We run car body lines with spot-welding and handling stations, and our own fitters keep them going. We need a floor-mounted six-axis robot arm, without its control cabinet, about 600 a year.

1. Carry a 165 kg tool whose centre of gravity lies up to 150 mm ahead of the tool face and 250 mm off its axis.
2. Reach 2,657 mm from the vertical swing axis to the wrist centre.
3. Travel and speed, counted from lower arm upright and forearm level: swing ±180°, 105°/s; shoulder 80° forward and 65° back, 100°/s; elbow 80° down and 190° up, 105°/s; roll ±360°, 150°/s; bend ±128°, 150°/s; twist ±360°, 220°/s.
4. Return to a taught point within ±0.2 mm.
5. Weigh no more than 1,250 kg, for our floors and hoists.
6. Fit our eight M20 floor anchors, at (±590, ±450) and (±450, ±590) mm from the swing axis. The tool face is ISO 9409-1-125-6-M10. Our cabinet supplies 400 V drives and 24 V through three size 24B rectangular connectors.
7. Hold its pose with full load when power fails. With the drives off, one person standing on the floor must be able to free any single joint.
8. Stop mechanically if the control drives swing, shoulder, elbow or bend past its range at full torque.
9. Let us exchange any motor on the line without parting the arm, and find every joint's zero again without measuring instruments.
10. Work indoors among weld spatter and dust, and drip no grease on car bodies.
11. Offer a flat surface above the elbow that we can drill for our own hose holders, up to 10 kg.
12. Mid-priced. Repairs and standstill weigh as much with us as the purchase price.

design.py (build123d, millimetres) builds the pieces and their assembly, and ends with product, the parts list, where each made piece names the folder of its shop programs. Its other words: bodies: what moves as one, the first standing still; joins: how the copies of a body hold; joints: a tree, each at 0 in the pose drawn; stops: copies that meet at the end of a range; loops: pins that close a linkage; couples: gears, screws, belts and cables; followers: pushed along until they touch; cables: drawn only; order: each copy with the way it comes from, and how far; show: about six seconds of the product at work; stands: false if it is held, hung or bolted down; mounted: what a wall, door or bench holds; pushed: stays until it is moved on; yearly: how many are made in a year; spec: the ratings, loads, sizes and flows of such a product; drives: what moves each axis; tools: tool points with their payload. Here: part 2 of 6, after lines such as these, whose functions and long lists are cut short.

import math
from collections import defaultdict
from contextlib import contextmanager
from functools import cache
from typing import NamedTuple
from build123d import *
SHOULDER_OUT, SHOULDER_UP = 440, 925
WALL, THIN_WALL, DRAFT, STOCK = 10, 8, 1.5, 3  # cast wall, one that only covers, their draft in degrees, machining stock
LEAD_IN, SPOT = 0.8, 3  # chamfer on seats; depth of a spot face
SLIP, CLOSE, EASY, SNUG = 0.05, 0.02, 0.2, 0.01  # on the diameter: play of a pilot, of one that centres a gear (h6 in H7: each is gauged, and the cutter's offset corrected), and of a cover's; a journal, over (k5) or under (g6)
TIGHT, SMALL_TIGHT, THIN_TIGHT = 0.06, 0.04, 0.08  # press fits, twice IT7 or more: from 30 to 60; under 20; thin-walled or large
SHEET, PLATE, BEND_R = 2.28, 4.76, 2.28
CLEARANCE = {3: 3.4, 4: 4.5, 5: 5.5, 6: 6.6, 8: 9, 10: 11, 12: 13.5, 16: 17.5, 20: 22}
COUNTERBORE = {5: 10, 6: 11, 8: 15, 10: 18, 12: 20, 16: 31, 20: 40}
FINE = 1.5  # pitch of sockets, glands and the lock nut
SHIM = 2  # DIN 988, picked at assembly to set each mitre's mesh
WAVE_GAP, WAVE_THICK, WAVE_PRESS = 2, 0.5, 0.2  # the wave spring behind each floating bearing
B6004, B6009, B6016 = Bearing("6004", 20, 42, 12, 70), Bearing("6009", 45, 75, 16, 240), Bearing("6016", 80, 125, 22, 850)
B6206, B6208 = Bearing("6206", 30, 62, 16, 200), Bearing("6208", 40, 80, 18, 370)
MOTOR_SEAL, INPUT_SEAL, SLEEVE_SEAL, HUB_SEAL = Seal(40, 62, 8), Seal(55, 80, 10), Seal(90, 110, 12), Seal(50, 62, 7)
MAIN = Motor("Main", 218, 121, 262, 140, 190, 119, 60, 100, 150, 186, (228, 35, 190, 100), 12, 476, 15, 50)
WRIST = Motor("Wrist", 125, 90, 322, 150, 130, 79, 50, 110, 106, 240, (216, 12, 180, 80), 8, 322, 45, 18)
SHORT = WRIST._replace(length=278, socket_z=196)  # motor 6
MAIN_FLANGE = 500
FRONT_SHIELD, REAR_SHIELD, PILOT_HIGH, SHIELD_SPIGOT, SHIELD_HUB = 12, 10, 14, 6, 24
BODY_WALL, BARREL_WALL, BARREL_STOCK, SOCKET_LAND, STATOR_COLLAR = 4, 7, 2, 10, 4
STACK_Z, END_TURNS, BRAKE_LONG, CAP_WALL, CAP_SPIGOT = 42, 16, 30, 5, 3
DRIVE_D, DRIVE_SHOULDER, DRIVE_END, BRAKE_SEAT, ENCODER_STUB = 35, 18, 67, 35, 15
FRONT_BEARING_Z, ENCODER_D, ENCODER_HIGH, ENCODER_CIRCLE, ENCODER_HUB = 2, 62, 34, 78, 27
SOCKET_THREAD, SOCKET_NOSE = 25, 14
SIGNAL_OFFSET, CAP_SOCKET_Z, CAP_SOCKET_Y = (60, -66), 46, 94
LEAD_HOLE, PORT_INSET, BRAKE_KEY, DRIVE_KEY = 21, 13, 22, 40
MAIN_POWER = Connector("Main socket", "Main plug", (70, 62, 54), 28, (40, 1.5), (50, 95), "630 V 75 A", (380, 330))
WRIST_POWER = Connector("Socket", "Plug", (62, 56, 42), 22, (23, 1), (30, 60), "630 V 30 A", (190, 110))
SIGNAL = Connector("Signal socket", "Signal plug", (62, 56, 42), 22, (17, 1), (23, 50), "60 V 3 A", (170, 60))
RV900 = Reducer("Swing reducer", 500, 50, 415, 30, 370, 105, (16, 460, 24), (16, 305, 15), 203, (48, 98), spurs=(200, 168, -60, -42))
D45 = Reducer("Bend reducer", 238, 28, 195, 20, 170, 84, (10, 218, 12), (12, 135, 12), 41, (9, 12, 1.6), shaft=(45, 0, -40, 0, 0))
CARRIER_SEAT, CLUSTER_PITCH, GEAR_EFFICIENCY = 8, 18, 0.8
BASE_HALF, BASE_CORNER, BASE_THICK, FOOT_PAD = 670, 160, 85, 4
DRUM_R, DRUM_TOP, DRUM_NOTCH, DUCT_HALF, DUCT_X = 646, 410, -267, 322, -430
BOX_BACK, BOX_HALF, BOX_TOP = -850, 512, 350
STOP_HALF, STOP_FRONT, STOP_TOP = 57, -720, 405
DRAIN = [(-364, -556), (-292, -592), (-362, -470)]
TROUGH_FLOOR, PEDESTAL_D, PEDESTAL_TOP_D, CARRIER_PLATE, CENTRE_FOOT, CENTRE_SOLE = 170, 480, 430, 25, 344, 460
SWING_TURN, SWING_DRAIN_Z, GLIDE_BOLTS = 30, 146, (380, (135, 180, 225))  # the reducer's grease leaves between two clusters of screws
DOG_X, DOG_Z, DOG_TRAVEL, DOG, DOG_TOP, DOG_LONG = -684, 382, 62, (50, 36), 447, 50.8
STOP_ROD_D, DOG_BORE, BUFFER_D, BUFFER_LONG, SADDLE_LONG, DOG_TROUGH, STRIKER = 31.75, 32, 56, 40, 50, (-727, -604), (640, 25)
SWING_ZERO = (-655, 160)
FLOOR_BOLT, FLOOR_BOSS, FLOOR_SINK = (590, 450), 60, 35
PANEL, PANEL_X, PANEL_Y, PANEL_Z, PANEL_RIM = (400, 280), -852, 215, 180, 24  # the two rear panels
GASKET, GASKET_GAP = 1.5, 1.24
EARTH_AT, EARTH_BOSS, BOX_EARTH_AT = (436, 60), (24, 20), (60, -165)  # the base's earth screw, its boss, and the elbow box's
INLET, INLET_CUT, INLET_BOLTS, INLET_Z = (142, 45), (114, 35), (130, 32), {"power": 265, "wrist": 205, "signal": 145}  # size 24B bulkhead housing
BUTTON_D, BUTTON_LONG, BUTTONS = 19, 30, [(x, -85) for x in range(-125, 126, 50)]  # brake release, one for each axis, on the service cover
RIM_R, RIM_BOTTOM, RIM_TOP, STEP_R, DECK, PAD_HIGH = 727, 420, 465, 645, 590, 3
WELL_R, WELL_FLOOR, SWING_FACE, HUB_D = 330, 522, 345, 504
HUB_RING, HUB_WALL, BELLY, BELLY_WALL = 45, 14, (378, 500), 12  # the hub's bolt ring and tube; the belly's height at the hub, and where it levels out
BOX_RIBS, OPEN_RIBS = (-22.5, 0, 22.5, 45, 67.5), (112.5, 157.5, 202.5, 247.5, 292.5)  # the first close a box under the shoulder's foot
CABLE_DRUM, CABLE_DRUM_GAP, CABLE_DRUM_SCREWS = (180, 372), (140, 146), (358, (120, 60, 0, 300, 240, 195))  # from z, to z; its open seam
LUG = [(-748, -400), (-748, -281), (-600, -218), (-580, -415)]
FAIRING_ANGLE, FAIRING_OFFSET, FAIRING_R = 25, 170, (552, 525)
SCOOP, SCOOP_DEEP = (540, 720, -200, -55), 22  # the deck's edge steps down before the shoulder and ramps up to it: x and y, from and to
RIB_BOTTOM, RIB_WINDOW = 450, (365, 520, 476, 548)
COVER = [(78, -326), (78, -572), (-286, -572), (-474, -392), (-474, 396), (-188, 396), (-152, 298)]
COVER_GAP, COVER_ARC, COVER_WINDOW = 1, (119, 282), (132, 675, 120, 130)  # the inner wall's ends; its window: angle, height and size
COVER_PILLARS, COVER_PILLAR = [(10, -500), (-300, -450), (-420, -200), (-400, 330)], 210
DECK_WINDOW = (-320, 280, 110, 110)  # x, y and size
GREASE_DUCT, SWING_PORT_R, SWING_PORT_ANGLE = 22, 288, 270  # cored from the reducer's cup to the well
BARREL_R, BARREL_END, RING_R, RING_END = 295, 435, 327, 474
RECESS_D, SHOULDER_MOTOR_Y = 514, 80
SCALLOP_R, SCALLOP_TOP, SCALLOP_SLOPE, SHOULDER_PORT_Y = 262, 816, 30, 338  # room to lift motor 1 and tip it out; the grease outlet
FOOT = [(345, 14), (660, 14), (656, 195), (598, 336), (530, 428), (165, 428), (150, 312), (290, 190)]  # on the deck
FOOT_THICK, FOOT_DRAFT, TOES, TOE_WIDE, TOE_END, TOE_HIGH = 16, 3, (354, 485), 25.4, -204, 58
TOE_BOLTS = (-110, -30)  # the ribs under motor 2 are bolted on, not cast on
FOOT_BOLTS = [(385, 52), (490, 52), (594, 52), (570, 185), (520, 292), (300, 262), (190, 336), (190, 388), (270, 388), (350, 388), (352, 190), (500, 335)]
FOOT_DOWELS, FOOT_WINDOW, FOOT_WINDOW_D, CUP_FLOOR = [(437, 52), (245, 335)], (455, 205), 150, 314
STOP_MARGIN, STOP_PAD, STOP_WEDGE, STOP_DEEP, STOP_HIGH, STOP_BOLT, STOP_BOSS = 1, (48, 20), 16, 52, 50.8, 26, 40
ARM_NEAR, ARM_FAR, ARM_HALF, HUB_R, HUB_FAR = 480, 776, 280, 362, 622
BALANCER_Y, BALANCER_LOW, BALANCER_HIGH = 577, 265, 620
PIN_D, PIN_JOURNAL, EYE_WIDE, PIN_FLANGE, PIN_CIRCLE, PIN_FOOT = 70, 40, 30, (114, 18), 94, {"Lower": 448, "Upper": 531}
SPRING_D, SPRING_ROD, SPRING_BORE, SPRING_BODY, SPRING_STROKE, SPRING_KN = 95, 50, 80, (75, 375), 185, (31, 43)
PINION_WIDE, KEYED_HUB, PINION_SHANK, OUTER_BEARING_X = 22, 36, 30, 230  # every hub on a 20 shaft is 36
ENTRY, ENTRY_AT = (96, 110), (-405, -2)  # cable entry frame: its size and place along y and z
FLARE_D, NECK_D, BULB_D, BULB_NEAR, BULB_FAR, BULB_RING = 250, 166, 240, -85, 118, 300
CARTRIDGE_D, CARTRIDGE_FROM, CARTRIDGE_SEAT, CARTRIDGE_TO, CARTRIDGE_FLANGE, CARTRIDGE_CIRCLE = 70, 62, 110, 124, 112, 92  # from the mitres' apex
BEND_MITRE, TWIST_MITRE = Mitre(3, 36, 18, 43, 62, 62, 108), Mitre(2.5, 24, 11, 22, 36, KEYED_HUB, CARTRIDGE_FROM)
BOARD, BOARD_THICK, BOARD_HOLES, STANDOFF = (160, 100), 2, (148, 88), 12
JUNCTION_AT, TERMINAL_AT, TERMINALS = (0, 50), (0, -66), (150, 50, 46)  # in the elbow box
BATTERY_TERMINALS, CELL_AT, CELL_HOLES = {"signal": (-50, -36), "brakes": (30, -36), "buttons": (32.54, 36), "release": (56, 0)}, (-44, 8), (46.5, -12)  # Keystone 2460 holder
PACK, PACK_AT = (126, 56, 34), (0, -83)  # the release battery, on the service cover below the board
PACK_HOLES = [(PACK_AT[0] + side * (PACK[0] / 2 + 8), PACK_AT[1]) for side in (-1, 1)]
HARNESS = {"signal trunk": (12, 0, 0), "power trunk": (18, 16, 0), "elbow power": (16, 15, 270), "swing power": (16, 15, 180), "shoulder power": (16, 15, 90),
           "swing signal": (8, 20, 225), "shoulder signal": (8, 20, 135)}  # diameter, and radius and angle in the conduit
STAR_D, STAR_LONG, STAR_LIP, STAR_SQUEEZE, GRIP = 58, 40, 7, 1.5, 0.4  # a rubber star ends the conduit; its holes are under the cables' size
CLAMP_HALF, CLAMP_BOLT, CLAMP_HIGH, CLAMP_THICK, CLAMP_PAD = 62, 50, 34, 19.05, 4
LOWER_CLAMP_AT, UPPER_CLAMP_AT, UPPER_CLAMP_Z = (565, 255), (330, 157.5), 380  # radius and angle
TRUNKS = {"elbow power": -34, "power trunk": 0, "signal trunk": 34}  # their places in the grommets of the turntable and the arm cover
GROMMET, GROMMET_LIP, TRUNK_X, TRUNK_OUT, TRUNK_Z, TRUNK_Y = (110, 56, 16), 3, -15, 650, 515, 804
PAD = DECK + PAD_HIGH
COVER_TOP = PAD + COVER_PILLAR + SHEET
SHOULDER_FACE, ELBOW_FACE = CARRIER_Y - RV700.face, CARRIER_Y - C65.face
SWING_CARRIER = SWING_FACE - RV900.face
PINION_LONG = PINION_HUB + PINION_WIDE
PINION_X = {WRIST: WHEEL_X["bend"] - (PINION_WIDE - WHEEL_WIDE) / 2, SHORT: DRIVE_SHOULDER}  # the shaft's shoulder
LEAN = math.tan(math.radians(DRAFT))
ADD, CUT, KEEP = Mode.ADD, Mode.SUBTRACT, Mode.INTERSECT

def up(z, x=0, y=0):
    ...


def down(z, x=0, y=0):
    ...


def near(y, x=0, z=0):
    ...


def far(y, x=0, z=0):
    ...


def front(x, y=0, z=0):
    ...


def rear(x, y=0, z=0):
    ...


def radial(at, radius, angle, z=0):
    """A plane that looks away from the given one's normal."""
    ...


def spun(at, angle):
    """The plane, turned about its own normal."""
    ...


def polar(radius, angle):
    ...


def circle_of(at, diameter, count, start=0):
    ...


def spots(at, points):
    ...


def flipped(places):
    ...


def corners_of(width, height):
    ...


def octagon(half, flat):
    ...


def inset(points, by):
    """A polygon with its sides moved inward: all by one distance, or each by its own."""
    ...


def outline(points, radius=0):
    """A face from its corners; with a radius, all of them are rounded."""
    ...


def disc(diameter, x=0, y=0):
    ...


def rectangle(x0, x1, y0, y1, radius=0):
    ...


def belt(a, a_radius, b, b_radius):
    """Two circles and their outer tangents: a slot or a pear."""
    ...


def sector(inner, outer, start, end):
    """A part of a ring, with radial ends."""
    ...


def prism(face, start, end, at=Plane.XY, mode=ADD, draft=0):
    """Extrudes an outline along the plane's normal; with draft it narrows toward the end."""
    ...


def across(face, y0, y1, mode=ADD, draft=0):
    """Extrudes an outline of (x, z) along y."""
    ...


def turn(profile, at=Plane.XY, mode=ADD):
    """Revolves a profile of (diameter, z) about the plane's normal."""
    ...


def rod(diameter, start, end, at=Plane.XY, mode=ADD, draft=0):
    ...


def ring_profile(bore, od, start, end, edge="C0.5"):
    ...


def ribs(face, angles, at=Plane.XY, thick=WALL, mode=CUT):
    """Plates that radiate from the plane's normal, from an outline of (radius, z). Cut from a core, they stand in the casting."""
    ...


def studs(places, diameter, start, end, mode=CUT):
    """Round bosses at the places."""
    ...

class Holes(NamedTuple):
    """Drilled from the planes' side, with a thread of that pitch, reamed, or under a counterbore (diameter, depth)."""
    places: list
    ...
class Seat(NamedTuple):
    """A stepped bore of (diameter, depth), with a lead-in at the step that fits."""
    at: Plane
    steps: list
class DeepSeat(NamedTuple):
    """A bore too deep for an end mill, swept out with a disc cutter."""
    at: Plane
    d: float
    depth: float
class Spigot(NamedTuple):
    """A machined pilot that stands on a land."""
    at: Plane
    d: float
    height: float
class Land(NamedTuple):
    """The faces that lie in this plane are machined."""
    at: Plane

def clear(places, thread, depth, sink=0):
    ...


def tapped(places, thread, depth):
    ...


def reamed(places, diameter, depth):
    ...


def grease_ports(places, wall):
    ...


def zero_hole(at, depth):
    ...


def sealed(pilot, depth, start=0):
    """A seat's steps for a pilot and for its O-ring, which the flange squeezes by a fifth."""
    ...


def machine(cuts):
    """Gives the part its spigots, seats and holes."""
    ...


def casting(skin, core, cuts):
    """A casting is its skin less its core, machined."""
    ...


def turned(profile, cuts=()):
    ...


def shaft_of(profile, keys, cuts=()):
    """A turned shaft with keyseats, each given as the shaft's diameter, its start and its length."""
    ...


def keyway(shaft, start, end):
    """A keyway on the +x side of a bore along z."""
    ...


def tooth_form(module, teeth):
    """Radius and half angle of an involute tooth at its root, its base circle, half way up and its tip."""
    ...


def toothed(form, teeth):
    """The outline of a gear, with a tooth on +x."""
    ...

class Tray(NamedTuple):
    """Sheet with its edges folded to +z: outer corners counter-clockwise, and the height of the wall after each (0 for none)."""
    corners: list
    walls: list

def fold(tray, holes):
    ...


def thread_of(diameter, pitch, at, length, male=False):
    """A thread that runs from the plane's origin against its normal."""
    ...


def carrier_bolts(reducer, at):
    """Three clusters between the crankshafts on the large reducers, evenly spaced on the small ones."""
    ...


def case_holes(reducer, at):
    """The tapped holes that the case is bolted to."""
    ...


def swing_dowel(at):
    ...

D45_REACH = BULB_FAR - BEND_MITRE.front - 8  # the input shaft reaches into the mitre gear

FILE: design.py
# ---------------------------------------------------------------- mitre gears: the apex is the origin, the hub points to +z
def mitre_teeth(mitre):
    radius, virtual, slant = mitre.module * mitre.teeth / 2, mitre.teeth * math.sqrt(2), math.sqrt(0.5)
    rises = [(r - mitre.module * virtual / 2, half) for r, half in tooth_form(mitre.module, virtual)]
    form = [((radius + rise * slant) / (radius - rise * slant), half * math.sqrt(2)) for rise, half in rises]
    toe, tip, root = 1 - mitre.face * slant / radius, 1.1 * mitre.module * slant, 1.5 * mitre.module * slant
    loft([up(z) * toothed([(r * z, half) for r, half in form], mitre.teeth) for z in (0.6 * radius, mitre.back + 1)], ruled=True)
    turn([(0, mitre.front), (2 * (2 * radius * toe - mitre.front), mitre.front), (2 * (radius + tip) * toe, (radius - tip) * toe), (2 * (radius + tip), radius - tip),
          (2 * (radius - root), radius + root), (2 * (radius - root), mitre.back), (0, mitre.back)], mode=KEEP)


@cache
def make_twist_mitre_gear():
    with BuildPart() as gear:
        mitre_teeth(TWIST_MITRE)
        rod(TWIST_MITRE.hub, TWIST_MITRE.back, TWIST_MITRE.hub_end - SHIM)
        machine([Seat(up(TWIST_MITRE.hub_end - SHIM), [(B6004.bore, TWIST_MITRE.hub_end)])])
        keyway(B6004.bore, 0, TWIST_MITRE.hub_end)
    return gear.part


@cache
def make_bend_pinion():
    """It is pressed on the drive tube, and carries the inner shaft's bearing."""
    end = BEND_MITRE.hub_end - SHIM
    with BuildPart() as gear:
        mitre_teeth(BEND_MITRE)
        turn([(0, BEND_MITRE.back), (BEND_MITRE.hub, BEND_MITRE.back), (BEND_MITRE.hub, end, "C2"), (0, end)])
        machine([Seat(up(end), [(B6009.bore - TIGHT, 29)]),
                 Seat(down(BEND_MITRE.front), [(B6004.seat, CARTRIDGE_FROM + B6004.width - BEND_MITRE.front), (36, 50)])])
    return gear.part


@cache
def make_bend_crown():
    end = BULB_FAR + D45.shaft[2] - SHIM
    with BuildPart() as gear:
        mitre_teeth(BEND_MITRE)
        rod(BEND_MITRE.hub, BEND_MITRE.back, end)
        machine([Seat(up(end), [(DRIVE_D, end)])])
        rod(48, BEND_MITRE.front, BULB_FAR - D45_REACH - 0.5, mode=CUT)
        keyway(DRIVE_D, 0, end)
    return gear.part


# ---------------------------------------------------------------- balancer: the eyes' axes lie along y
SPRING_LONG = BALANCER_LOW + BALANCER_HIGH


def spring_eye():
    across(disc(2 * PIN_JOURNAL), -EYE_WIDE / 2, EYE_WIDE / 2)
    rod(EYE_WIDE - 2, 20, SPRING_BODY[0] + 5)
    machine([Seat(near(-EYE_WIDE / 2), [(PIN_JOURNAL + 0.06, EYE_WIDE + 1)])])


@cache
def make_spring_cylinder():
    (start, end), guide = SPRING_BODY, 40
    with BuildPart() as cylinder:
        spring_eye()
        turn([(0, start), (SPRING_D, start, "C6"), (SPRING_D, end, "C2"), (SPRING_ROD + 0.1, end), (SPRING_ROD + 0.1, end - guide),
              (SPRING_BORE + 0.1, end - guide), (SPRING_BORE + 0.1, end - guide - 20 - SPRING_STROKE), (0, end - guide - 20 - SPRING_STROKE)])
    return cylinder.part


@cache
def make_spring_rod():
    piston = SPRING_LONG - SPRING_BODY[1] + 45
    with BuildPart() as piston_rod:
        spring_eye()
        turn([(0, 45), (SPRING_ROD, 45, "C2"), (SPRING_ROD, piston), (SPRING_BORE, piston), (SPRING_BORE, piston + 20), (0, piston + 20)])
    return piston_rod.part


# ---------------------------------------------------------------- buffers
@cache
def make_buffer():
    return turned(ring_profile(STOP_ROD_D - 0.5, BUFFER_D, 0, BUFFER_LONG, "C2"))


@cache
def make_stop_pad():
    with BuildPart() as pad:
        prism(outline(corners_of(STOP_PAD[0], STOP_PAD[0]), 4), 0, STOP_PAD[1])
    return pad.part


# ---------------------------------------------------------------- motor kits
def brake_bolts(motor, at):
    return circle_of(at, motor.brake - 14, 3, 30)


@cache
def make_stator(motor):
    bore, od, start, end = motor.rotor + 2, motor.stator - SLIP, FRONT_SHIELD + SHIELD_SPIGOT, STACK_Z + motor.stack
    return turned([(od - 6, start), (od + 7, start), (od + 7, start + STATOR_COLLAR, "C0.3"), (od, start + STATOR_COLLAR), (od, end, "C1"), (od - 8, end), (od - 8, end + END_TURNS, "R5"),
                   (bore + 6, end + END_TURNS, "R5"), (bore + 6, end), (bore, end), (bore, STACK_Z), (bore + 6, STACK_Z), (bore + 6, STACK_Z - END_TURNS + 2, "R5"), (od - 6, STACK_Z - END_TURNS + 2)])


@cache
def make_rotor(motor):
    with BuildPart() as rotor:
        turn(ring_profile(motor.rotor_bore, motor.rotor, STACK_Z, STACK_Z + motor.stack, "C1"))
        ribs(rectangle(motor.rotor / 2 - 4, motor.rotor, STACK_Z, STACK_Z + motor.stack), range(0, 360, 45), thick=3)  # the gaps between the magnets
    return rotor.part


@cache
def make_brake_body(motor):
    """Coil, armature and end plate; it stands on z = 0."""
    room = motor.brake - 28
    with BuildPart() as brake:
        turn([(66, 0), (motor.brake, 0, "C1"), (motor.brake, BRAKE_LONG, "C1"), (52, BRAKE_LONG), (52, 25), (room, 25), (room, 18), (52, 18), (52, 1), (66, 1)])
        studs(brake_bolts(motor, up(0)), CLEARANCE[6], 0, BRAKE_LONG)
    return brake.part


@cache
def make_brake_disc(motor):
    room = motor.brake - 30
    with BuildPart() as brake:
        turn([(BRAKE_SEAT, 2, "C0.5"), (50, 2), (50, 18.2), (room, 18.2), (room, 24.8), (50, 24.8), (50, BRAKE_LONG), (BRAKE_SEAT, BRAKE_LONG, "C1")])
        keyway(BRAKE_SEAT, 0, BRAKE_LONG)
    return brake.part


@cache
def make_encoder_body():
    with BuildPart() as encoder:
        turn([(26, 0), (ENCODER_CIRCLE + 10, 0), (ENCODER_CIRCLE + 10, 4), (ENCODER_D, 4), (ENCODER_D, ENCODER_HIGH, "C2"), (11, ENCODER_HIGH), (11, ENCODER_HUB + 1), (26, ENCODER_HUB + 1), (26, 21), (52, 21), (52, 17), (26, 17)])
        studs(circle_of(up(0), ENCODER_CIRCLE, 2), CLEARANCE[4], 0, 4)
    return encoder.part


@cache
def make_encoder_disc():
    """A central screw draws its hub onto the shaft's end."""
    return turned([(ENCODER_STUB, 5, "C0.5"), (24, 5), (24, 18), (50, 18), (50, 20), (24, 20), (24, ENCODER_HUB), (CLEARANCE[5], ENCODER_HUB), (CLEARANCE[5], ENCODER_HUB - 3), (ENCODER_STUB, ENCODER_HUB - 3)])


@cache
def make_lead_grommet():
    return turned([(LEAD_HOLE - 4, -BARREL_WALL - 2), (LEAD_HOLE + 0.3, -BARREL_WALL - 2, "C1"), (LEAD_HOLE + 0.3, 0), (LEAD_HOLE + 2, 0), (LEAD_HOLE + 2, 1.5), (LEAD_HOLE - 4, 1.5)])


# ---------------------------------------------------------------- connectors
def socket_threads(kind):
    return [thread_of(SOCKET_THREAD, FINE, up(0), 8, male=True), thread_of(*kind.thread, front(kind.size[0] / 2 + SOCKET_NOSE, 0, kind.axis), SOCKET_NOSE, male=True)]


@cache
def make_socket(kind):
    """An angled socket that can be turned; the plug comes from +x."""
    long, wide, high = kind.size
    with BuildPart() as socket:
        prism(outline(corners_of(long, wide), 6), 3, high)
        fillet(socket.edges().group_by(Axis.Z)[-1], 4)
        rod(32, 0, 3)
        rod(SOCKET_THREAD, -8, 0)
        rod(kind.thread[0], 0, long / 2 + SOCKET_NOSE, front(0, 0, kind.axis))
    return socket.part


@cache
def make_plug(kind):
    thread, (d, long) = kind.thread[0], kind.plug_size
    return turned([(thread, 0), (d, 0, "C1"), (d, 20, "C1"), (d - 3, 20), (d - 3, long - 16), (d - 8, long), (0, long), (0, SOCKET_NOSE), (thread, SOCKET_NOSE)])


@cache
def make_release_button():
    """It snaps into the sheet below z = 0, and lies sunk in a guard ring."""
    return turned([(0, -BUTTON_LONG), (BUTTON_D - 1, -BUTTON_LONG), (BUTTON_D + 0.8, -SHEET - 0.1), (BUTTON_D - 0.2, -SHEET - 0.1), (BUTTON_D - 0.2, 0), (26, 0), (26, 8, "C1"), (20, 8), (20, 3), (16, 3), (16, 6, "C1"), (0, 6)])


def inlet_bolts(at):
    return spots(at, corners_of(*INLET_BOLTS))


@cache
def make_inlet():
    with BuildPart() as inlet:
        prism(outline(corners_of(*INLET), 5), 0, 5)
        prism(outline(corners_of(INLET_CUT[0] + 4, INLET_CUT[1] + 6), 4), 5, 29)
        prism(outline(corners_of(INLET_CUT[0] - 6, INLET_CUT[1] - 4), 2), 17, 29, mode=CUT)
        prism(outline(corners_of(INLET_CUT[0] - 4, INLET_CUT[1] - 2), 4), -24, 0)
        studs(inlet_bolts(up(0)), CLEARANCE[4], 0, 5)
    return inlet.part


@cache
def make_cable_star():
    """It is split, and ends the conduit; the clamp squeezes it onto the cables, between two pairs of lips."""
    with BuildPart() as star:
        turn([(0, -STAR_LONG / 2), (STAR_D, -STAR_LONG / 2, "C1"), (STAR_D, STAR_LONG / 2, "C1"), (0, STAR_LONG / 2)])
        for side in (-1, 1):
            prism((disc(STAR_D + 2 * STAR_LIP) & rectangle(-STAR_D, STAR_D, -22, 22)).face(), side * (CLAMP_THICK + EASY) / 2, side * (CLAMP_THICK / 2 + STAR_LIP))
        for d, radius, angle in HARNESS.values():
            rod(d - GRIP, -STAR_LONG, STAR_LONG, up(0, *polar(radius, angle)), CUT)
    return star.part


@cache
def make_trunk_grommet():
    """It is split, so that the trunks are laid with their plugs on; its lips take the wall between them."""
    long, wide, thick = GROMMET
    with BuildPart() as grommet:
        prism(outline(corners_of(long + 0.6, wide + 0.6), 8), -thick, 0)
        for z in (0, -thick - GROMMET_LIP):
            prism(outline(corners_of(long + 2 * GROMMET_LIP, wide - 16), 4), z, z + GROMMET_LIP)
        for cable, x in TRUNKS.items():
            rod(HARNESS[cable][0] - GRIP, -2 * thick, thick, up(0, x), CUT)
    return grommet.part


ENTRY_HOLES = {  # y and z in the frame, and the cable's diameter
    "power trunk": (26, 30, HARNESS["power trunk"][0]), "signal trunk": (32, -2, HARNESS["signal trunk"][0]), "elbow signal": (2, -38, 8),
    "roll power": (-4, 36, 12), "roll signal": (-28, 38, 8), "bend power": (-2, 12, 12), "bend signal": (-28, 14, 8), "twist power": (-2, -14, 12), "twist signal": (-28, -12, 8)}


@cache
def make_entry_frame():
    """A split rubber frame that snaps into the wall and grips each cable."""
    with BuildPart() as frame:
        prism(outline(corners_of(*ENTRY), 8), -SHEET, 0)
        prism(outline(corners_of(ENTRY[0] + 12, ENTRY[1] + 12), 12), 0, 8)
        prism(outline(corners_of(ENTRY[0] + 1.4, ENTRY[1] + 1.4), 8), -SHEET, -SHEET - 4, draft=20)
        for y, z, d in ENTRY_HOLES.values():
            rod(d - GRIP, -8, 8, up(0, y, -z), CUT)
    return frame.part


def terminal_bolts(at):
    return circle_of(at, TERMINALS[0] + 16, 2)


@cache
def make_terminal_block():
    long, wide, high = TERMINALS
    with BuildPart() as block:
        prism(outline(corners_of(long + 32, 20), 3), 0, 4)
        prism(outline(corners_of(long, wide)), 0, high)
        studs(terminal_bolts(up(0)), CLEARANCE[3], 0, 4)
        studs([up(0, (k - 11.5) * long / 25, y) for k in range(24) for y in (-14, 14)], 4, high - 6, high)
    return block.part


@cache
def make_release_battery():
    """A closed case with an ear at each end."""
    long, wide, high = PACK
    with BuildPart() as pack:
        prism(outline(corners_of(long + 32, 20), 3), 0, 4)
        prism(outline(corners_of(long, wide), 3), 0, high)
        studs([up(0, side * (long / 2 + 8)) for side in (-1, 1)], CLEARANCE[3], 0, 4)
    return pack.part


# ================================================================ servo motors
def port_places(motor, at):
    return circle_of(at, 2 * round((motor.half + motor.flat) / math.sqrt(2) - PORT_INSET), 4, 45)


def flange_bolts(motor, at):
    return circle_of(at, motor.bolt_circle, 4, motor.bolt_start)


def cap_bolts(motor, at):
    return circle_of(at, (motor.cap[0] + motor.cap[2]) / 2, 4, 45)


def socket_places(motor):
    """Power and signal, on the +y side."""
    signal = far(motor.half, SIGNAL_OFFSET[0], motor.socket_z + SIGNAL_OFFSET[1]) if motor is MAIN else far(CAP_SOCKET_Y, 0, motor.length + CAP_SOCKET_Z)
    return far(motor.half, 0, motor.socket_z), signal


def connectors_of(motor):
    return MAIN_POWER if motor is MAIN else WRIST_POWER, SIGNAL


@cache
def front_shield_skin(motor):
    with BuildPart() as skin:
        prism(disc(MAIN_FLANGE) if motor is MAIN else outline(corners_of(2 * motor.half, 2 * motor.half), 10), 0, FRONT_SHIELD, draft=DRAFT)
    return skin.part


def front_shield_cuts(motor):
    top = FRONT_SHIELD + SHIELD_SPIGOT
    return [Land(down(0)), Spigot(down(0), motor.pilot - CLOSE, PILOT_HIGH), Seat(down(-PILOT_HIGH), [(MOTOR_SEAL.od, MOTOR_SEAL.width + 1)]),
            Land(up(FRONT_SHIELD)), Spigot(up(FRONT_SHIELD), motor.stator + 8 - CLOSE, SHIELD_SPIGOT),
            Seat(up(top), [(B6208.seat, top - FRONT_BEARING_Z), (70, top - FRONT_BEARING_Z + 2), (52, top + PILOT_HIGH)]),
            clear(port_places(motor, down(0)), 6, FRONT_SHIELD + 2, 6.5), clear(flange_bolts(motor, up(FRONT_SHIELD)), motor.bolt, FRONT_SHIELD + 2)]


@cache
def make_front_shield(motor):
    return casting(front_shield_skin(motor), None, front_shield_cuts(motor))


@cache
def motor_section(motor):
    """An eight-sided jacket round the stator's barrel, on four ribs that carry the shields' screws."""
    corners = octagon(motor.half, motor.flat)
    ports = [tuple(at.origin)[:2] for at in port_places(motor, up(0))]
    with BuildSketch() as section:
        add(outline(inset(corners, BODY_WALL), 4))
        Circle(motor.stator / 2 + BARREL_WALL, mode=CUT)
        for angle in (45, 135):
            Rectangle(4 * motor.half, BODY_WALL + 1, rotation=angle, mode=CUT)
        with Locations(*ports):
            Circle(10, mode=CUT)
        add(rectangle(-30, 30 + SIGNAL_OFFSET[0] * (motor is MAIN), motor.half - SOCKET_LAND, motor.half + 5, 2), mode=CUT)
    cells = section.faces()
    return Face(outline(corners, 8).outer_wire(), [face.outer_wire() for face in (*cells, disc(motor.stator - 2 * BARREL_STOCK))])


def motor_body_cuts(motor):
    ends, (power, signal) = (down(FRONT_SHIELD), up(motor.length - REAR_SHIELD)), socket_places(motor)
    return [*(Land(end) for end in ends), *(tapped(port_places(motor, end), 6, 18) for end in ends),
            Seat(ends[0], [(motor.stator + 8, SHIELD_SPIGOT + STATOR_COLLAR)]), Seat(ends[1], [(motor.stator + 8, SHIELD_HUB - REAR_SHIELD + 1)]),
            DeepSeat(ends[0], motor.stator, STACK_Z + motor.stack + 1 - FRONT_SHIELD),  # the stator's, in one set-up with the front shield's
            tapped([power, signal] if motor is MAIN else [power], SOCKET_THREAD, SOCKET_LAND + 3), Holes([power], LEAD_HOLE, motor.half - motor.stator / 2 + BARREL_STOCK + 2)]


@cache
def make_motor_body(motor):
    with BuildPart() as body:
        prism(motor_section(motor), FRONT_SHIELD, motor.length - REAR_SHIELD)
        machine(motor_body_cuts(motor))
    return body.part


@cache
def rear_shield_skin(motor):
    with BuildPart() as skin:
        prism(outline(octagon(motor.half, motor.flat), 8), motor.length - REAR_SHIELD, motor.length, draft=DRAFT)
    return skin.part


def encoder_lead_hole(motor):
    return polar((motor.stator + motor.brake) / 4 - 4, 60)


def rear_shield_cuts(motor):
    inner, outer, hub, top = down(motor.length - REAR_SHIELD), up(motor.length), motor.length - SHIELD_HUB, up(motor.length + CAP_SPIGOT)
    return [Land(inner), Spigot(inner, motor.stator + 8 - CLOSE, SHIELD_HUB - REAR_SHIELD),
            Seat(down(hub), [(B6206.sliding, B6206.width + WAVE_GAP), (26, SHIELD_HUB + 8)]), tapped(brake_bolts(motor, down(hub)), 6, 13),
            Land(outer), Spigot(outer, motor.cap[2] - 2 * CAP_WALL + 2 - EASY, CAP_SPIGOT), tapped(circle_of(top, ENCODER_CIRCLE, 2), 4, 10),
            tapped(cap_bolts(motor, outer), 5, REAR_SHIELD + 2), clear(port_places(motor, outer), 6, REAR_SHIELD + 2),
            *([Holes(spots(top, [encoder_lead_hole(motor)]), 7, SHIELD_HUB + 5)] if motor is MAIN else [])]


@cache
def make_rear_shield(motor):
    return casting(rear_shield_skin(motor), None, rear_shield_cuts(motor))


@cache
def encoder_cap_skin(motor):
    """It stands on z = 0."""
    ring, ring_high, crown, high = motor.cap
    with BuildPart() as skin:
        turn([(0, 0), (ring, 0), (ring - 2 * LEAN * ring_high, ring_high, "R2"), (crown, ring_high, "R2"), (crown - 2 * LEAN * (high - ring_high), high, "R6"), (0, high)])
        if motor is WRIST:  # the socket's boss
            prism(rectangle(-22, 22, crown / 2 - 20, CAP_SOCKET_Y + 3, 4), ring_high - 1, CAP_SOCKET_Z + 22, draft=DRAFT)
    return skin.part


@cache
def encoder_cap_core(motor):
    _, _, crown, high = motor.cap
    room = crown - 2 * CAP_WALL
    return turned([(0, 0), (room - 2, 0), (room - 2 - 2 * LEAN * high, high - CAP_WALL, "R4"), (0, high - CAP_WALL)])


def cap_sink(motor):
    return 8 if motor is MAIN else 0


def encoder_cap_cuts(motor):
    _, ring_high, crown, _ = motor.cap
    socket = far(CAP_SOCKET_Y, 0, CAP_SOCKET_Z)
    return [Land(down(0)), Seat(down(0), [(crown - 2 * CAP_WALL + 2, CAP_SPIGOT + 2)]), clear(cap_bolts(motor, up(ring_high)), 5, ring_high + 2, cap_sink(motor)),
            *([Holes([socket.offset(2)], SOCKET_THREAD, 18, FINE, (34, 2))] if motor is WRIST else [])]


@cache
def make_encoder_cap(motor):
    return casting(encoder_cap_skin(motor), encoder_cap_core(motor), encoder_cap_cuts(motor))


def drive_end(motor):
    """How far the shaft stands out; the end washer bears on what it carries, not on the shaft."""
    return {MAIN: DRIVE_END, WRIST: OUTER_BEARING_X + B6004.width - 0.5, SHORT: PINION_X[SHORT] + PINION_LONG - 0.5}[motor]


def motor_shaft_profile(motor):
    """From the drive end: pinion, seal and bearing, rotor, brake, bearing, encoder. The shafts of motors 4 and 5 run on to an outer bearing."""
    front_end, stack_end, hub, stub = FRONT_BEARING_Z + B6208.width, STACK_Z + motor.stack, motor.length - SHIELD_HUB, motor.length + CAP_SPIGOT + 4
    drive, seat = DRIVE_D - SNUG if motor is MAIN else B6004.bore + SNUG, motor.rotor_bore + TIGHT
    start = [(0, -drive_end(motor)), (drive, -drive_end(motor), "C1")]
    start += [(drive, -PINION_X[WRIST]), (PINION_SHANK, -PINION_X[WRIST], "C0.5"), (PINION_SHANK, -DRIVE_SHOULDER)] if motor is WRIST else [(drive, -DRIVE_SHOULDER)]
    return [*start, (B6208.bore + SNUG, -DRIVE_SHOULDER, "C0.8"), (B6208.bore + SNUG, front_end), (50, front_end, "C0.5"), (50, STACK_Z - 8),
            (motor.rotor_bore + 6, STACK_Z - 8, "C1"), (motor.rotor_bore + 6, STACK_Z), (seat, STACK_Z), (seat, stack_end, "C1"), (44, stack_end), (44, hub - BRAKE_LONG, "C0.5"),
            (BRAKE_SEAT - SNUG, hub - BRAKE_LONG), (BRAKE_SEAT - SNUG, hub, "C0.5"), (B6206.bore + SNUG, hub), (B6206.bore + SNUG, hub + B6206.width, "C1"), (22, hub + B6206.width),
            (22, stub, "C0.5"), (ENCODER_STUB - 2 * SNUG, stub), (ENCODER_STUB - 2 * SNUG, stub + 20, "C1"), (0, stub + 20)]


def motor_keys(motor):
    """Each as shaft diameter, start and length: the brake's, then the pinion's."""
    shaft, shoulder = (DRIVE_D, DRIVE_SHOULDER) if motor is MAIN else (B6004.bore, PINION_X[motor])
    return (BRAKE_SEAT, motor.length - SHIELD_HUB - BRAKE_LONG + 4, BRAKE_KEY), (shaft, -shoulder - 4 - DRIVE_KEY, DRIVE_KEY)


def motor_shaft_cuts(motor):
    return [tapped([up(motor.length + CAP_SPIGOT + ENCODER_HUB - 3)], 5, 12), tapped([down(-drive_end(motor))], *((12, 24) if motor is MAIN else (8, 20)))]


@cache
def make_motor_shaft(motor):
    return shaft_of(motor_shaft_profile(motor), motor_keys(motor), motor_shaft_cuts(motor))


def pinion_spacer_profile():
    """Between a pinion and its outer bearing."""
    return ring_profile(B6004.bore + 0.2, 26, 0, OUTER_BEARING_X - PINION_X[WRIST] - PINION_LONG, "C0.3")


@cache
def make_pinion_spacer():
    return turned(pinion_spacer_profile())


# ================================================================ base
SWING_REDUCER, SWING_MOTOR = spun(down(SWING_FACE), SWING_TURN), up(WELL_FLOOR)
FLOOR_BOLTS = [(sx * x, sy * y) for x, y in (FLOOR_BOLT, FLOOR_BOLT[::-1]) for sx, sy in corners_of(2, 2)]
CONNECTOR_PANEL, SERVICE_PANEL = rear(PANEL_X, PANEL_Y, PANEL_Z), rear(PANEL_X, -PANEL_Y, PANEL_Z)
PANEL_BOLTS = [(i * (PANEL[0] - PANEL_RIM) / 2, j * (PANEL[1] - PANEL_RIM) / 2) for i in (-1, 0, 1) for j in (-1, 0, 1) if i or j]
BASE_EARTH = rear(PANEL_X, *EARTH_AT)

SWING_INLET, SWING_OUTLET = up(WELL_FLOOR + SPOT, *polar(SWING_PORT_R, SWING_PORT_ANGLE)), far(DRUM_R - 1, 0, SWING_DRAIN_Z)
LOWER_CLAMP = spun(up(TROUGH_FLOOR + CLAMP_PAD, *polar(*LOWER_CLAMP_AT)), LOWER_CLAMP_AT[1])
UPPER_CLAMP = spun(down(UPPER_CLAMP_Z, *polar(*UPPER_CLAMP_AT)), -UPPER_CLAMP_AT[1])
CLAMP_BOLTS, GLIDE_SCREWS = [(-CLAMP_BOLT, 0), (CLAMP_BOLT, 0)], [polar(GLIDE_BOLTS[0], angle) for angle in GLIDE_BOLTS[1]]
SADDLE_Y = DOG_TRAVEL + DOG_LONG / 2 + BUFFER_LONG
ROD_BOLTS = [(DOG_X, side * (SADDLE_Y + SADDLE_LONG / 2)) for side in (-1, 1)]


def drum_outline(wall=0):
    """A circle, cut back to the duct on both sides."""
    edge = math.sqrt(DRUM_R**2 - DRUM_NOTCH**2)
    notch = inset([(DRUM_NOTCH + 0.3 * (DRUM_NOTCH - DUCT_X), edge + 0.3 * (edge - DUCT_HALF)), (DUCT_X, DUCT_HALF), (BOX_BACK, DUCT_HALF), (BOX_BACK, 2 * DRUM_R)], -wall)
    return (disc(2 * (DRUM_R - wall)) - outline(notch) - outline([(x, -y) for x, y in notch])).face()


def drains(wall=0):
    return [outline(inset([(x, side * y) for x, y in DRAIN], -wall), 4 + wall) for side in (1, -1)]


def clamp_pad(at, depth):
    prism(rectangle(-CLAMP_HALF - 2, CLAMP_HALF + 2, -13, 13, 6), -depth, 0, at, CUT)


@cache
def base_skin():
    rise = LEAN * (BOX_TOP - FOOT_PAD)
    with BuildPart() as skin:
        prism(outline(octagon(BASE_HALF, BASE_HALF - BASE_CORNER), 10), FOOT_PAD, BASE_THICK, draft=DRAFT)
        prism(drum_outline(), BASE_THICK, DRUM_TOP, draft=DRAFT)
        prism(rectangle(BOX_BACK + 100, DUCT_X - 10, 0.5 - DUCT_HALF, DUCT_HALF - 0.5), BASE_THICK, BOX_TOP, draft=DRAFT)
        prism(rectangle(BOX_BACK, 6 - BASE_HALF, -BOX_HALF, BOX_HALF, 14), FOOT_PAD, BOX_TOP, draft=DRAFT)
        prism(rectangle(BOX_BACK + rise + 2, STOP_FRONT, -STOP_HALF, STOP_HALF, 6), BOX_TOP, STOP_TOP, draft=DRAFT)
        prism(rectangle(*DOG_TROUGH, -SADDLE_Y - SADDLE_LONG, SADDLE_Y + SADDLE_LONG, 6), BOX_TOP, DRUM_TOP, draft=DRAFT)
        for panel in (CONNECTOR_PANEL, SERVICE_PANEL):
            prism(outline(corners_of(*PANEL), 10), -16, 0, panel)
        rod(EARTH_BOSS[0], -10, 0, BASE_EARTH)
        studs(spots(up(0), FLOOR_BOLTS), FLOOR_BOSS, 0, FOOT_PAD, ADD)
        prism(disc(CENTRE_SOLE) - disc(CENTRE_FOOT), 0, FOOT_PAD)
    return skin.part


@cache
def base_core():
    """The ribbed underside, the cable trough round the pedestal, the duct to the connector box, and the stop dog's trough."""
    plate, floor, top, slope = BASE_THICK - WALL, TROUGH_FLOOR - WALL, SWING_CARRIER + CARRIER_SEAT, LEAN * (TROUGH_FLOOR - BASE_THICK)
    wall, drain_way = THIN_WALL, far(0, 0, SWING_DRAIN_Z)
    with BuildPart() as under:
        prism(outline(inset(octagon(BASE_HALF, BASE_HALF - BASE_CORNER), WALL), 10), FOOT_PAD, plate)
        prism(drum_outline(-2), 0, plate, mode=CUT)
        prism(drum_outline(WALL - 2), FOOT_PAD, floor, draft=DRAFT)
        prism(rectangle(WALL + 4 - BASE_HALF, DUCT_X - 30, WALL + 3 - DUCT_HALF, DUCT_HALF - WALL - 3, 10), FOOT_PAD, floor)
        turn([(0, floor - 1), (PEDESTAL_D - 2 * WALL - 8, floor - 1), (PEDESTAL_TOP_D - 2 * WALL, SWING_CARRIER - CARRIER_PLATE), (0, SWING_CARRIER - CARRIER_PLATE)])
        turn([(CENTRE_FOOT, 0), (CENTRE_SOLE, 0), (CENTRE_SOLE, FOOT_PAD + WALL), (CENTRE_FOOT + 2 * WALL + 4, FOOT_PAD + 2 * WALL), (CENTRE_FOOT + 2 * WALL + 4, top), (CENTRE_FOOT, top)], mode=CUT)
        ribs(rectangle(CENTRE_FOOT / 2 + 2, 2 * BASE_HALF, 0, top), range(0, 360, 45))
        ribs(rectangle(DRUM_R - 4, 2 * BASE_HALF, 0, top), [math.degrees(math.atan2(y, x)) for x, y in FLOOR_BOLTS])
        studs(spots(up(0), FLOOR_BOLTS), FLOOR_BOSS, 0, BASE_THICK)
        for drain in drains(WALL):
            prism(drain, 0, BASE_THICK, mode=CUT)
        rod(GREASE_DUCT + 14, -20, DRUM_R, drain_way, CUT)
        rod(GREASE_DUCT + 18, SWING_DRAIN_Z - 24, top, mode=CUT)
    with BuildPart() as core:
        prism(drum_outline(wall + slope), TROUGH_FLOOR, DRUM_TOP, draft=DRAFT)
        prism(rectangle(BOX_BACK + 100, DUCT_X, wall + 7 - DUCT_HALF, DUCT_HALF - wall - 7), TROUGH_FLOOR, BOX_TOP - WALL)
        prism(rectangle(BOX_BACK + wall, 6 - BASE_HALF - wall, wall - BOX_HALF, BOX_HALF - wall, 14), FOOT_PAD + wall, BOX_TOP - WALL, draft=DRAFT)
        prism(rectangle(BOX_BACK + 22, DOG_TROUGH[0] - 2, WALL - STOP_HALF, STOP_HALF - WALL, 6), BOX_TOP - WALL, STOP_TOP - WALL, draft=DRAFT)
        for panel in (CONNECTOR_PANEL, SERVICE_PANEL):
            prism(outline(corners_of(PANEL[0] - 2 * PANEL_RIM, PANEL[1] - 2 * PANEL_RIM), 10), -30, 0, panel)
        turn([(0, floor), (PEDESTAL_D + 4, floor), (PEDESTAL_TOP_D, top, "R6"), (0, top)], mode=CUT)
        clamp_pad(LOWER_CLAMP, 12)
        rod(EARTH_BOSS[0], -EARTH_BOSS[1], 0, BASE_EARTH, CUT)
        add(under.part)
        for drain in drains():
            prism(drain, FOOT_PAD, BASE_THICK)
        rod(GREASE_DUCT - 2, 0, DRUM_R - WALL - 2, drain_way)
        rod(GREASE_DUCT + 2, SWING_DRAIN_Z - 14, top)
        prism(rectangle(DOG_X - BUFFER_D / 2 - 3, DOG_X + BUFFER_D / 2 + 3, -SADDLE_Y, SADDLE_Y, 3), BOX_TOP + 1, DRUM_TOP)
        across(belt((DOG_X, DOG_Z + 0.3), STOP_ROD_D / 2 + 0.3, (DOG_X, DRUM_TOP), STOP_ROD_D / 2 + 0.3), -SADDLE_Y - SADDLE_LONG, SADDLE_Y + SADDLE_LONG)
        studs(spots(up(0), ROD_BOLTS), 28, BOX_TOP - 16, BOX_TOP)
    return core.part


def base_cuts():
    panels = (CONNECTOR_PANEL, SERVICE_PANEL)
    return [Land(down(0)), Holes(carrier_bolts(RV900, SWING_REDUCER.offset(RV900.face + CARRIER_PLATE)), COUNTERBORE[16], 0.5),  # spot faces
            clear(flipped(carrier_bolts(RV900, SWING_REDUCER.offset(RV900.face))), 16, CARRIER_PLATE),
            Seat(up(SWING_CARRIER + CARRIER_SEAT), [(RV900.carrier, CARRIER_SEAT)]), reamed(flipped(swing_dowel(SWING_REDUCER.offset(RV900.face))), 16, 18),
            clear(spots(up(BASE_THICK), FLOOR_BOLTS), 20, BASE_THICK + 2, FLOOR_SINK),
            tapped(spots(up(DOG_Z - STOP_ROD_D / 2), ROD_BOLTS), 12, 24), zero_hole(up(DRUM_TOP, *SWING_ZERO), 20),
            Land(CONNECTOR_PANEL), tapped([at for panel in panels for at in spots(panel, PANEL_BOLTS)], 6, 20), tapped([BASE_EARTH], 6, EARTH_BOSS[1] + 2),
            tapped(spots(LOWER_CLAMP, CLAMP_BOLTS), 6, WALL + CLAMP_PAD + 2), tapped(spots(up(TROUGH_FLOOR), GLIDE_SCREWS), 6, WALL + 2), grease_ports([SWING_OUTLET], WALL + 2)]


@cache
def make_base():
    return casting(base_skin(), base_core(), base_cuts())


def sheet_of(face, thickness, cuts=()):
    with BuildPart() as sheet:
        prism(face, 0, thickness)
        machine(cuts)
    return sheet.part


def pierced(face, *holes):
    """An outline less round holes, each set given as its diameter and its places."""
    return (face - [disc(d, *point) for d, points in holes for point in points]).face()


def panel_outline():
    return pierced(outline(corners_of(*PANEL), 10), (CLEARANCE[6], PANEL_BOLTS))


def gasket_outline():
    return (panel_outline() - outline(corners_of(PANEL[0] - 2 * PANEL_RIM, PANEL[1] - 2 * PANEL_RIM), 10)).face()


@cache
def make_panel_gasket():
    return sheet_of(gasket_outline(), GASKET)


def inlet_places(at):
    return spots(at, [(0, PANEL_Z - z) for z in INLET_Z.values()])


def connector_plate_outline():
    return (panel_outline() - [at * outline(corners_of(*INLET_CUT), 3) for at in inlet_places(up(0))]).face()


def connector_plate_cuts():
    return [tapped([bolt for at in inlet_places(up(PLATE)) for bolt in inlet_bolts(at)], 4, PLATE + 2)]


@cache
def make_connector_plate():
    return sheet_of(connector_plate_outline(), PLATE, connector_plate_cuts())


def service_cover_outline():
    return pierced(panel_outline(), (4.2, corners_of(*BOARD_HOLES) + [(x, -y) for x, y in PACK_HOLES]), (BUTTON_D, BUTTONS))


@cache
def make_service_cover():
    return sheet_of(service_cover_outline(), SHEET)


def board_outline():
    return pierced(outline(corners_of(*BOARD)), (3.2, corners_of(*BOARD_HOLES)))


@cache
def make_battery_board():
    return sheet_of(pierced(board_outline(), (2.64, [(CELL_AT[0] + x, CELL_AT[1] + y) for x, y in corners_of(*CELL_HOLES)[1::2]])), BOARD_THICK)


@cache
def make_junction_board():
    return sheet_of(board_outline(), BOARD_THICK)


def cable_clamp_outline():
    """A saddle, lower and narrower inside than the cable star that it presses onto its pad; y is the height."""
    inside = STAR_D / 2 - STAR_SQUEEZE / 3
    centre = (0, STAR_D - STAR_SQUEEZE - inside)
    body = outline([(-CLAMP_HALF, 0), (CLAMP_HALF, 0), (CLAMP_HALF, CLAMP_HIGH, "R3"), (-CLAMP_HALF, CLAMP_HIGH, "R3")]) + (disc(2 * inside + 18, *centre) & rectangle(-CLAMP_HALF, CLAMP_HALF, 1, 2 * STAR_D))
    return (body - belt((0, -inside), inside, centre, inside)).face()


def cable_clamp_cuts():
    return [clear([far(CLAMP_HIGH, x, CLAMP_THICK / 2) for x, _ in CLAMP_BOLTS], 6, CLAMP_HIGH + 2)]


@cache
def make_cable_clamp():
    return sheet_of(cable_clamp_outline(), CLAMP_THICK, cable_clamp_cuts())


def glide_plate_outline():
    """The conduit slides on it, not on the casting."""
    gap = Rot(0, 0, LOWER_CLAMP_AT[1]) * rectangle(LOWER_CLAMP_AT[0] - CLAMP_HALF - 8, DRUM_R, -18, 18, 4)
    return pierced((drum_outline(20) - gap).face(), (PEDESTAL_D + 20, [(0, 0)]), (CLEARANCE[6], GLIDE_SCREWS))


@cache
def make_glide_plate():
    return sheet_of(glide_plate_outline(), SHEET)


def stop_dog_outline():
    """Its origin is on the rod; its flat foot keeps it upright."""
    (foot, head), sole, shoulder, top = DOG, BOX_TOP + 2 - DOG_Z, DRUM_TOP - 6 - DOG_Z, DOG_TOP - DOG_Z
    side = [(foot / 2, sole, "R3"), (foot / 2, shoulder), (head / 2, shoulder + 14), (head / 2, top, "R3")]
    return outline(side + [(-x, *rest) for x, *rest in side[::-1]])


def stop_dog_cuts():
    return [Seat(up(DOG_LONG), [(DOG_BORE, DOG_LONG + 0.5)])]


@cache
def make_stop_dog():
    return sheet_of(stop_dog_outline(), DOG_LONG, stop_dog_cuts())


def stop_rod_profile():
    """Bright bar, as drawn."""
    half = SADDLE_Y + SADDLE_LONG - 2
    return [(0, -half), (STOP_ROD_D, -half, "C1.5"), (STOP_ROD_D, half, "C1.5"), (0, half)]


def stop_rod_cuts():
    return [clear([front(STOP_ROD_D / 2, 0, y) for _, y in ROD_BOLTS], 12, STOP_ROD_D + 1, 6)]


@cache
def make_stop_rod():
    return turned(stop_rod_profile(), stop_rod_cuts())


# ================================================================ turntable
WELL_CAST, UNDER_DECK, UNDER_WELL, FOOT_BOSS = WELL_FLOOR + SPOT, DECK - WALL, WELL_FLOOR - 12, DECK - 26
TRUNK_EXIT, SWING_ZERO_TOP, CABLE_DRUM_R = far(TRUNK_OUT, TRUNK_X, TRUNK_Z), RIM_TOP + 14, HUB_D / 2 + SLIP
DRUM_SCREWS = [radial(up(0), HUB_D / 2, angle, CABLE_DRUM_SCREWS[0]) for angle in CABLE_DRUM_SCREWS[1]]


def toe_outline(x):
    return rectangle(x - TOE_WIDE / 2 - 1, x + TOE_WIDE / 2 + 1, TOE_END - 2, FOOT[0][1] + 30, 4)


def toe_bolts(at):
    return flipped(spots(at, [(x, y) for x in TOES for y in TOE_BOLTS]))


def fairing(wall):
    turn([(0, RIM_TOP - wall), (2 * (FAIRING_R[0] - wall), RIM_TOP - wall), (2 * (FAIRING_R[1] - wall), DECK - wall - 0.5), (0, DECK - wall - 0.5)], up(0, *polar(FAIRING_OFFSET, FAIRING_ANGLE)))


def scoop(wall):
    x0, x1, y0, y1 = SCOOP
    ramp = Plane((0, y1, DECK - wall), (1, 0, 0), (0, -SCOOP_DEEP, y1 - y0))
    prism(rectangle(x0 - wall, x1, y0 - y1 - wall, 10, 4 + wall), 0, 2 * SCOOP_DEEP, ramp, CUT, -2 * DRAFT)


def arm_clearance(wall):
    d = 2 * (HUB_R + 6 + wall)
    turn([(0, RING_END - wall - 12), (d, RING_END - wall), (d, RIM_R + 50), (0, RIM_R + 50)], far(0, SHOULDER_OUT, SHOULDER_UP), CUT)


@cache
def turntable_skin():
    with BuildPart() as skin:
        turn([(0, SWING_FACE), (2 * BELLY[1], SWING_FACE), (2 * BELLY[1] + 4, RIM_BOTTOM), (2 * RIM_R, RIM_BOTTOM), (2 * RIM_R - 3, RIM_TOP, "R4"), (2 * STEP_R, RIM_TOP), (2 * STEP_R - 7, DECK, "R4"), (0, DECK)])
        fairing(0)
        prism(outline(LUG, 8), RIM_BOTTOM, RIM_TOP, draft=DRAFT)
        prism(rectangle(TRUNK_X - 80, TRUNK_X + 80, STEP_R - 40, TRUNK_OUT + 1, 10), RIM_TOP, TRUNK_Z + 45, draft=DRAFT)  # the grommet's boss
        rod(24, RIM_TOP - 1, SWING_ZERO_TOP, up(0, *SWING_ZERO), draft=DRAFT)
        for pad in (outline(FOOT, 12), *(toe_outline(x) for x in TOES), *(disc(30, *point) for point in COVER_PILLARS)):
            prism(pad, DECK - 1, PAD)
        turn([(0, WELL_CAST), (2 * WELL_R - 4, WELL_CAST, "R5"), (2 * WELL_R, PAD + 1), (0, PAD + 1)], mode=CUT)
        arm_clearance(0)
        scoop(0)
    return skin.part


def under_belly(by=0):
    """The belly's underside as corners of (radius, z)."""
    return [(HUB_D / 2 - 2, BELLY[0] + by), (BELLY[1], RIM_BOTTOM + by), (STEP_R, RIM_BOTTOM + by)]


@cache
def turntable_core():
    """Under the shoulder's foot, belly, ribs and deck form a box that deepens toward the hub; the rear stays open for the cables."""
    (x, y, long, wide), cup, wall = DECK_WINDOW, RV900.spigot - 8, THIN_WALL
    tube, ring_top, side = cup + 2 * HUB_WALL, SWING_FACE + HUB_RING, Plane((0, 0, 0), (*polar(1, BOX_RIBS[0]), 0), (*polar(1, BOX_RIBS[0] - 90), 0))
    with BuildPart() as belly:
        revolve(side * outline(under_belly() + under_belly(BELLY_WALL)[::-1]), Axis.Z, BOX_RIBS[-1] - BOX_RIBS[0])
        ribs(outline([(cup / 2, BELLY[0]), *under_belly(), (STEP_R, RIB_BOTTOM), (RIM_R, RIB_BOTTOM), (RIM_R, DECK), (cup / 2, DECK)]), BOX_RIBS, mode=ADD)
        studs(spots(up(0), FOOT_BOLTS), 40, SWING_FACE, RIM_BOTTOM + BELLY_WALL + 1)  # the screws and their key pass here
        studs(flipped(toe_bolts(up(0))), 30, SWING_FACE, RIM_BOTTOM + BELLY_WALL + 1)
    with BuildPart() as core:
        turn([(0, SWING_FACE), (2 * (RIM_R - wall), SWING_FACE), (2 * (RIM_R - wall), RIM_BOTTOM), (2 * (RIM_R - wall) - 2, RIM_TOP - wall, "C3"), (2 * (STEP_R - wall), RIM_TOP - wall), (2 * (STEP_R - wall) - 7, UNDER_DECK, "C4"), (0, UNDER_DECK)])
        fairing(WALL)
        prism(outline(inset(LUG, wall + 1), 8), RIM_BOTTOM, RIM_TOP - wall)
        turn([(0, SWING_FACE), (HUB_D, SWING_FACE), (HUB_D, ring_top), (tube, ring_top + 10, "C7"), (tube, UNDER_WELL, "C7"), (2 * (WELL_R + WALL), UNDER_WELL, "C7"), (2 * (WELL_R + WALL), DECK), (0, DECK)], mode=CUT)
        arm_clearance(WALL)
        scoop(WALL)
        add(belly.part, mode=CUT)
        ribs(rectangle(cup / 2, RIM_R, RIB_BOTTOM, DECK) - rectangle(*RIB_WINDOW, 20), OPEN_RIBS, thick=wall)
        prism(rectangle(STRIKER[0], RIM_R, -STRIKER[1], STRIKER[1]), RIM_BOTTOM, RIM_TOP + 10, mode=CUT)
        studs(spots(up(0), FOOT_BOLTS + FOOT_DOWELS), 42, FOOT_BOSS, DECK)
        studs(spots(up(0), COVER_PILLARS), 18, FOOT_BOSS, DECK)
        studs(flipped(toe_bolts(up(0))), 24, FOOT_BOSS, DECK)
        studs(flange_bolts(MAIN, up(0)), 26, UNDER_WELL - 27, DECK)
        clamp_pad(UPPER_CLAMP, 24)
        ribs(rectangle(HUB_D / 2 - 10, UPPER_CLAMP_AT[0] + CLAMP_HALF, UPPER_CLAMP_Z + 5, RIB_BOTTOM + 1), [UPPER_CLAMP_AT[1]], thick=wall)
        duct = spun(up(0), SWING_PORT_ANGLE)
        prism(belt((cup / 2 - 20, 0), GREASE_DUCT / 2 + 8, (SWING_PORT_R, 0), GREASE_DUCT / 2 + 8), UNDER_WELL - GREASE_DUCT - 8, DECK, duct, CUT)
        prism(belt((cup / 2 - 20, 0), GREASE_DUCT / 2, (SWING_PORT_R, 0), GREASE_DUCT / 2), UNDER_WELL - GREASE_DUCT, UNDER_WELL, duct)
        prism(rectangle(x - long / 2, x + long / 2, y - wide / 2, y + wide / 2, 20), UNDER_DECK - 1, DECK)
        prism(outline(corners_of(*GROMMET[:2]), 8), -40, 5, TRUNK_EXIT)
        prism(outline(corners_of(GROMMET[0] + 12, GROMMET[1] + 8), 8), -40, -GROMMET[2], TRUNK_EXIT)
        turn([(0, SWING_FACE), (cup, SWING_FACE), (cup, UNDER_WELL, "C7"), (0, UNDER_WELL)])
    return core.part


def turntable_cuts():
    feet, toes = spots(up(PAD), FOOT_BOLTS), flipped(toe_bolts(up(PAD)))
    return [Land(SWING_REDUCER), Seat(SWING_REDUCER, [(RV900.spigot, RV900.spigot_long + 2)]), case_holes(RV900, SWING_REDUCER),
            Holes(flipped(spots(up(FOOT_BOSS), FOOT_BOLTS)), COUNTERBORE[16], 0.5), Holes(toe_bolts(up(FOOT_BOSS)), 26, 0.5),  # spot faces
            Land(UPPER_CLAMP), tapped(spots(UPPER_CLAMP, CLAMP_BOLTS), 6, 14),
            Land(up(PAD)), clear(feet, 16, PAD - FOOT_BOSS), clear(toes, 10, PAD - FOOT_BOSS), reamed(spots(up(PAD), FOOT_DOWELS), 16, 20), tapped(spots(up(PAD), COVER_PILLARS), 8, 15),
            Seat(up(WELL_CAST), [(MAIN_FLANGE + 6, SPOT), *sealed(MAIN.pilot, 24, SPOT)]), tapped(flange_bolts(MAIN, SWING_MOTOR), MAIN.bolt, 24),
            zero_hole(up(SWING_ZERO_TOP, *SWING_ZERO), SWING_ZERO_TOP - RIM_TOP + WALL), tapped(DRUM_SCREWS, 6, 12), grease_ports([SWING_INLET], WELL_CAST - UNDER_WELL)]


@cache
def make_turntable():
    return casting(turntable_skin(), turntable_core(), turntable_cuts())


@cache
def make_cable_drum():
    """A rolled skirt that turns with the hub, and that the conduit winds on."""
    end, start = CABLE_DRUM_GAP
    with BuildPart() as drum:
        prism(sector(CABLE_DRUM_R, CABLE_DRUM_R + SHEET, start, end + 360), *CABLE_DRUM)
        studs(DRUM_SCREWS, CLEARANCE[6], -2, 5)
    return drum.part


def cover_tray():
    """It lies on its back, with the skirt up."""
    skirt = COVER_TOP - DECK - COVER_GAP
    return Tray([(x, -y) for x, y in COVER + [(-250, 200), (0, -318)]], [skirt] * (len(COVER) - 1) + [0] * 3)


def cover_holes():
    return [disc(2 * WELL_R), *(disc(CLEARANCE[8], x, -y) for x, y in COVER_PILLARS)]


@cache
def make_turntable_cover():
    with BuildPart() as cover:
        fold(cover_tray(), cover_holes())
    return cover.part


@cache
def make_cover_wall():
    """The rolled inner wall of the cover, with a window for the cables of motors 1 and 2."""
    (start, end), (angle, z, wide, high) = COVER_ARC, COVER_WINDOW
    with BuildPart() as wall:
        revolve(Plane(origin=(0, 0, 0), x_dir=(*polar(1, start), 0), z_dir=(*polar(1, start - 90), 0)) * rectangle(WELL_R, WELL_R + SHEET, DECK + COVER_GAP, COVER_TOP - SHEET), Axis.Z, end - start)
        half = math.degrees(wide / 2 / WELL_R)
        revolve(Plane(origin=(0, 0, 0), x_dir=(*polar(1, angle - half), 0), z_dir=(*polar(1, angle - half - 90), 0)) * rectangle(WELL_R - 5, WELL_R + 5, z - high / 2, z + high / 2), Axis.Z, 2 * half, mode=CUT)
    return wall.part


# ================================================================ shoulder housing: its origin is on axis 2
SHOULDER_MOTOR = Plane((0, SHOULDER_MOTOR_Y, 0), (-1, 0, 0), (0, -1, 0))
SHOULDER_REDUCER, ON_DECK = far(SHOULDER_FACE), up(-SHOULDER_UP, -SHOULDER_OUT)
POST, SHOULDER_PORT = far(0, 0, -BALANCER_LOW), rear(-BARREL_R, SHOULDER_PORT_Y)


def motor_clearance(wall):
    radius, rise = SCALLOP_R + wall, math.tan(math.radians(SCALLOP_SLOPE))
    turn([(0, PAD), (2 * radius, PAD), (2 * radius, SCALLOP_TOP + wall * rise), (0, SCALLOP_TOP + (wall + radius) * rise)], ON_DECK, CUT)
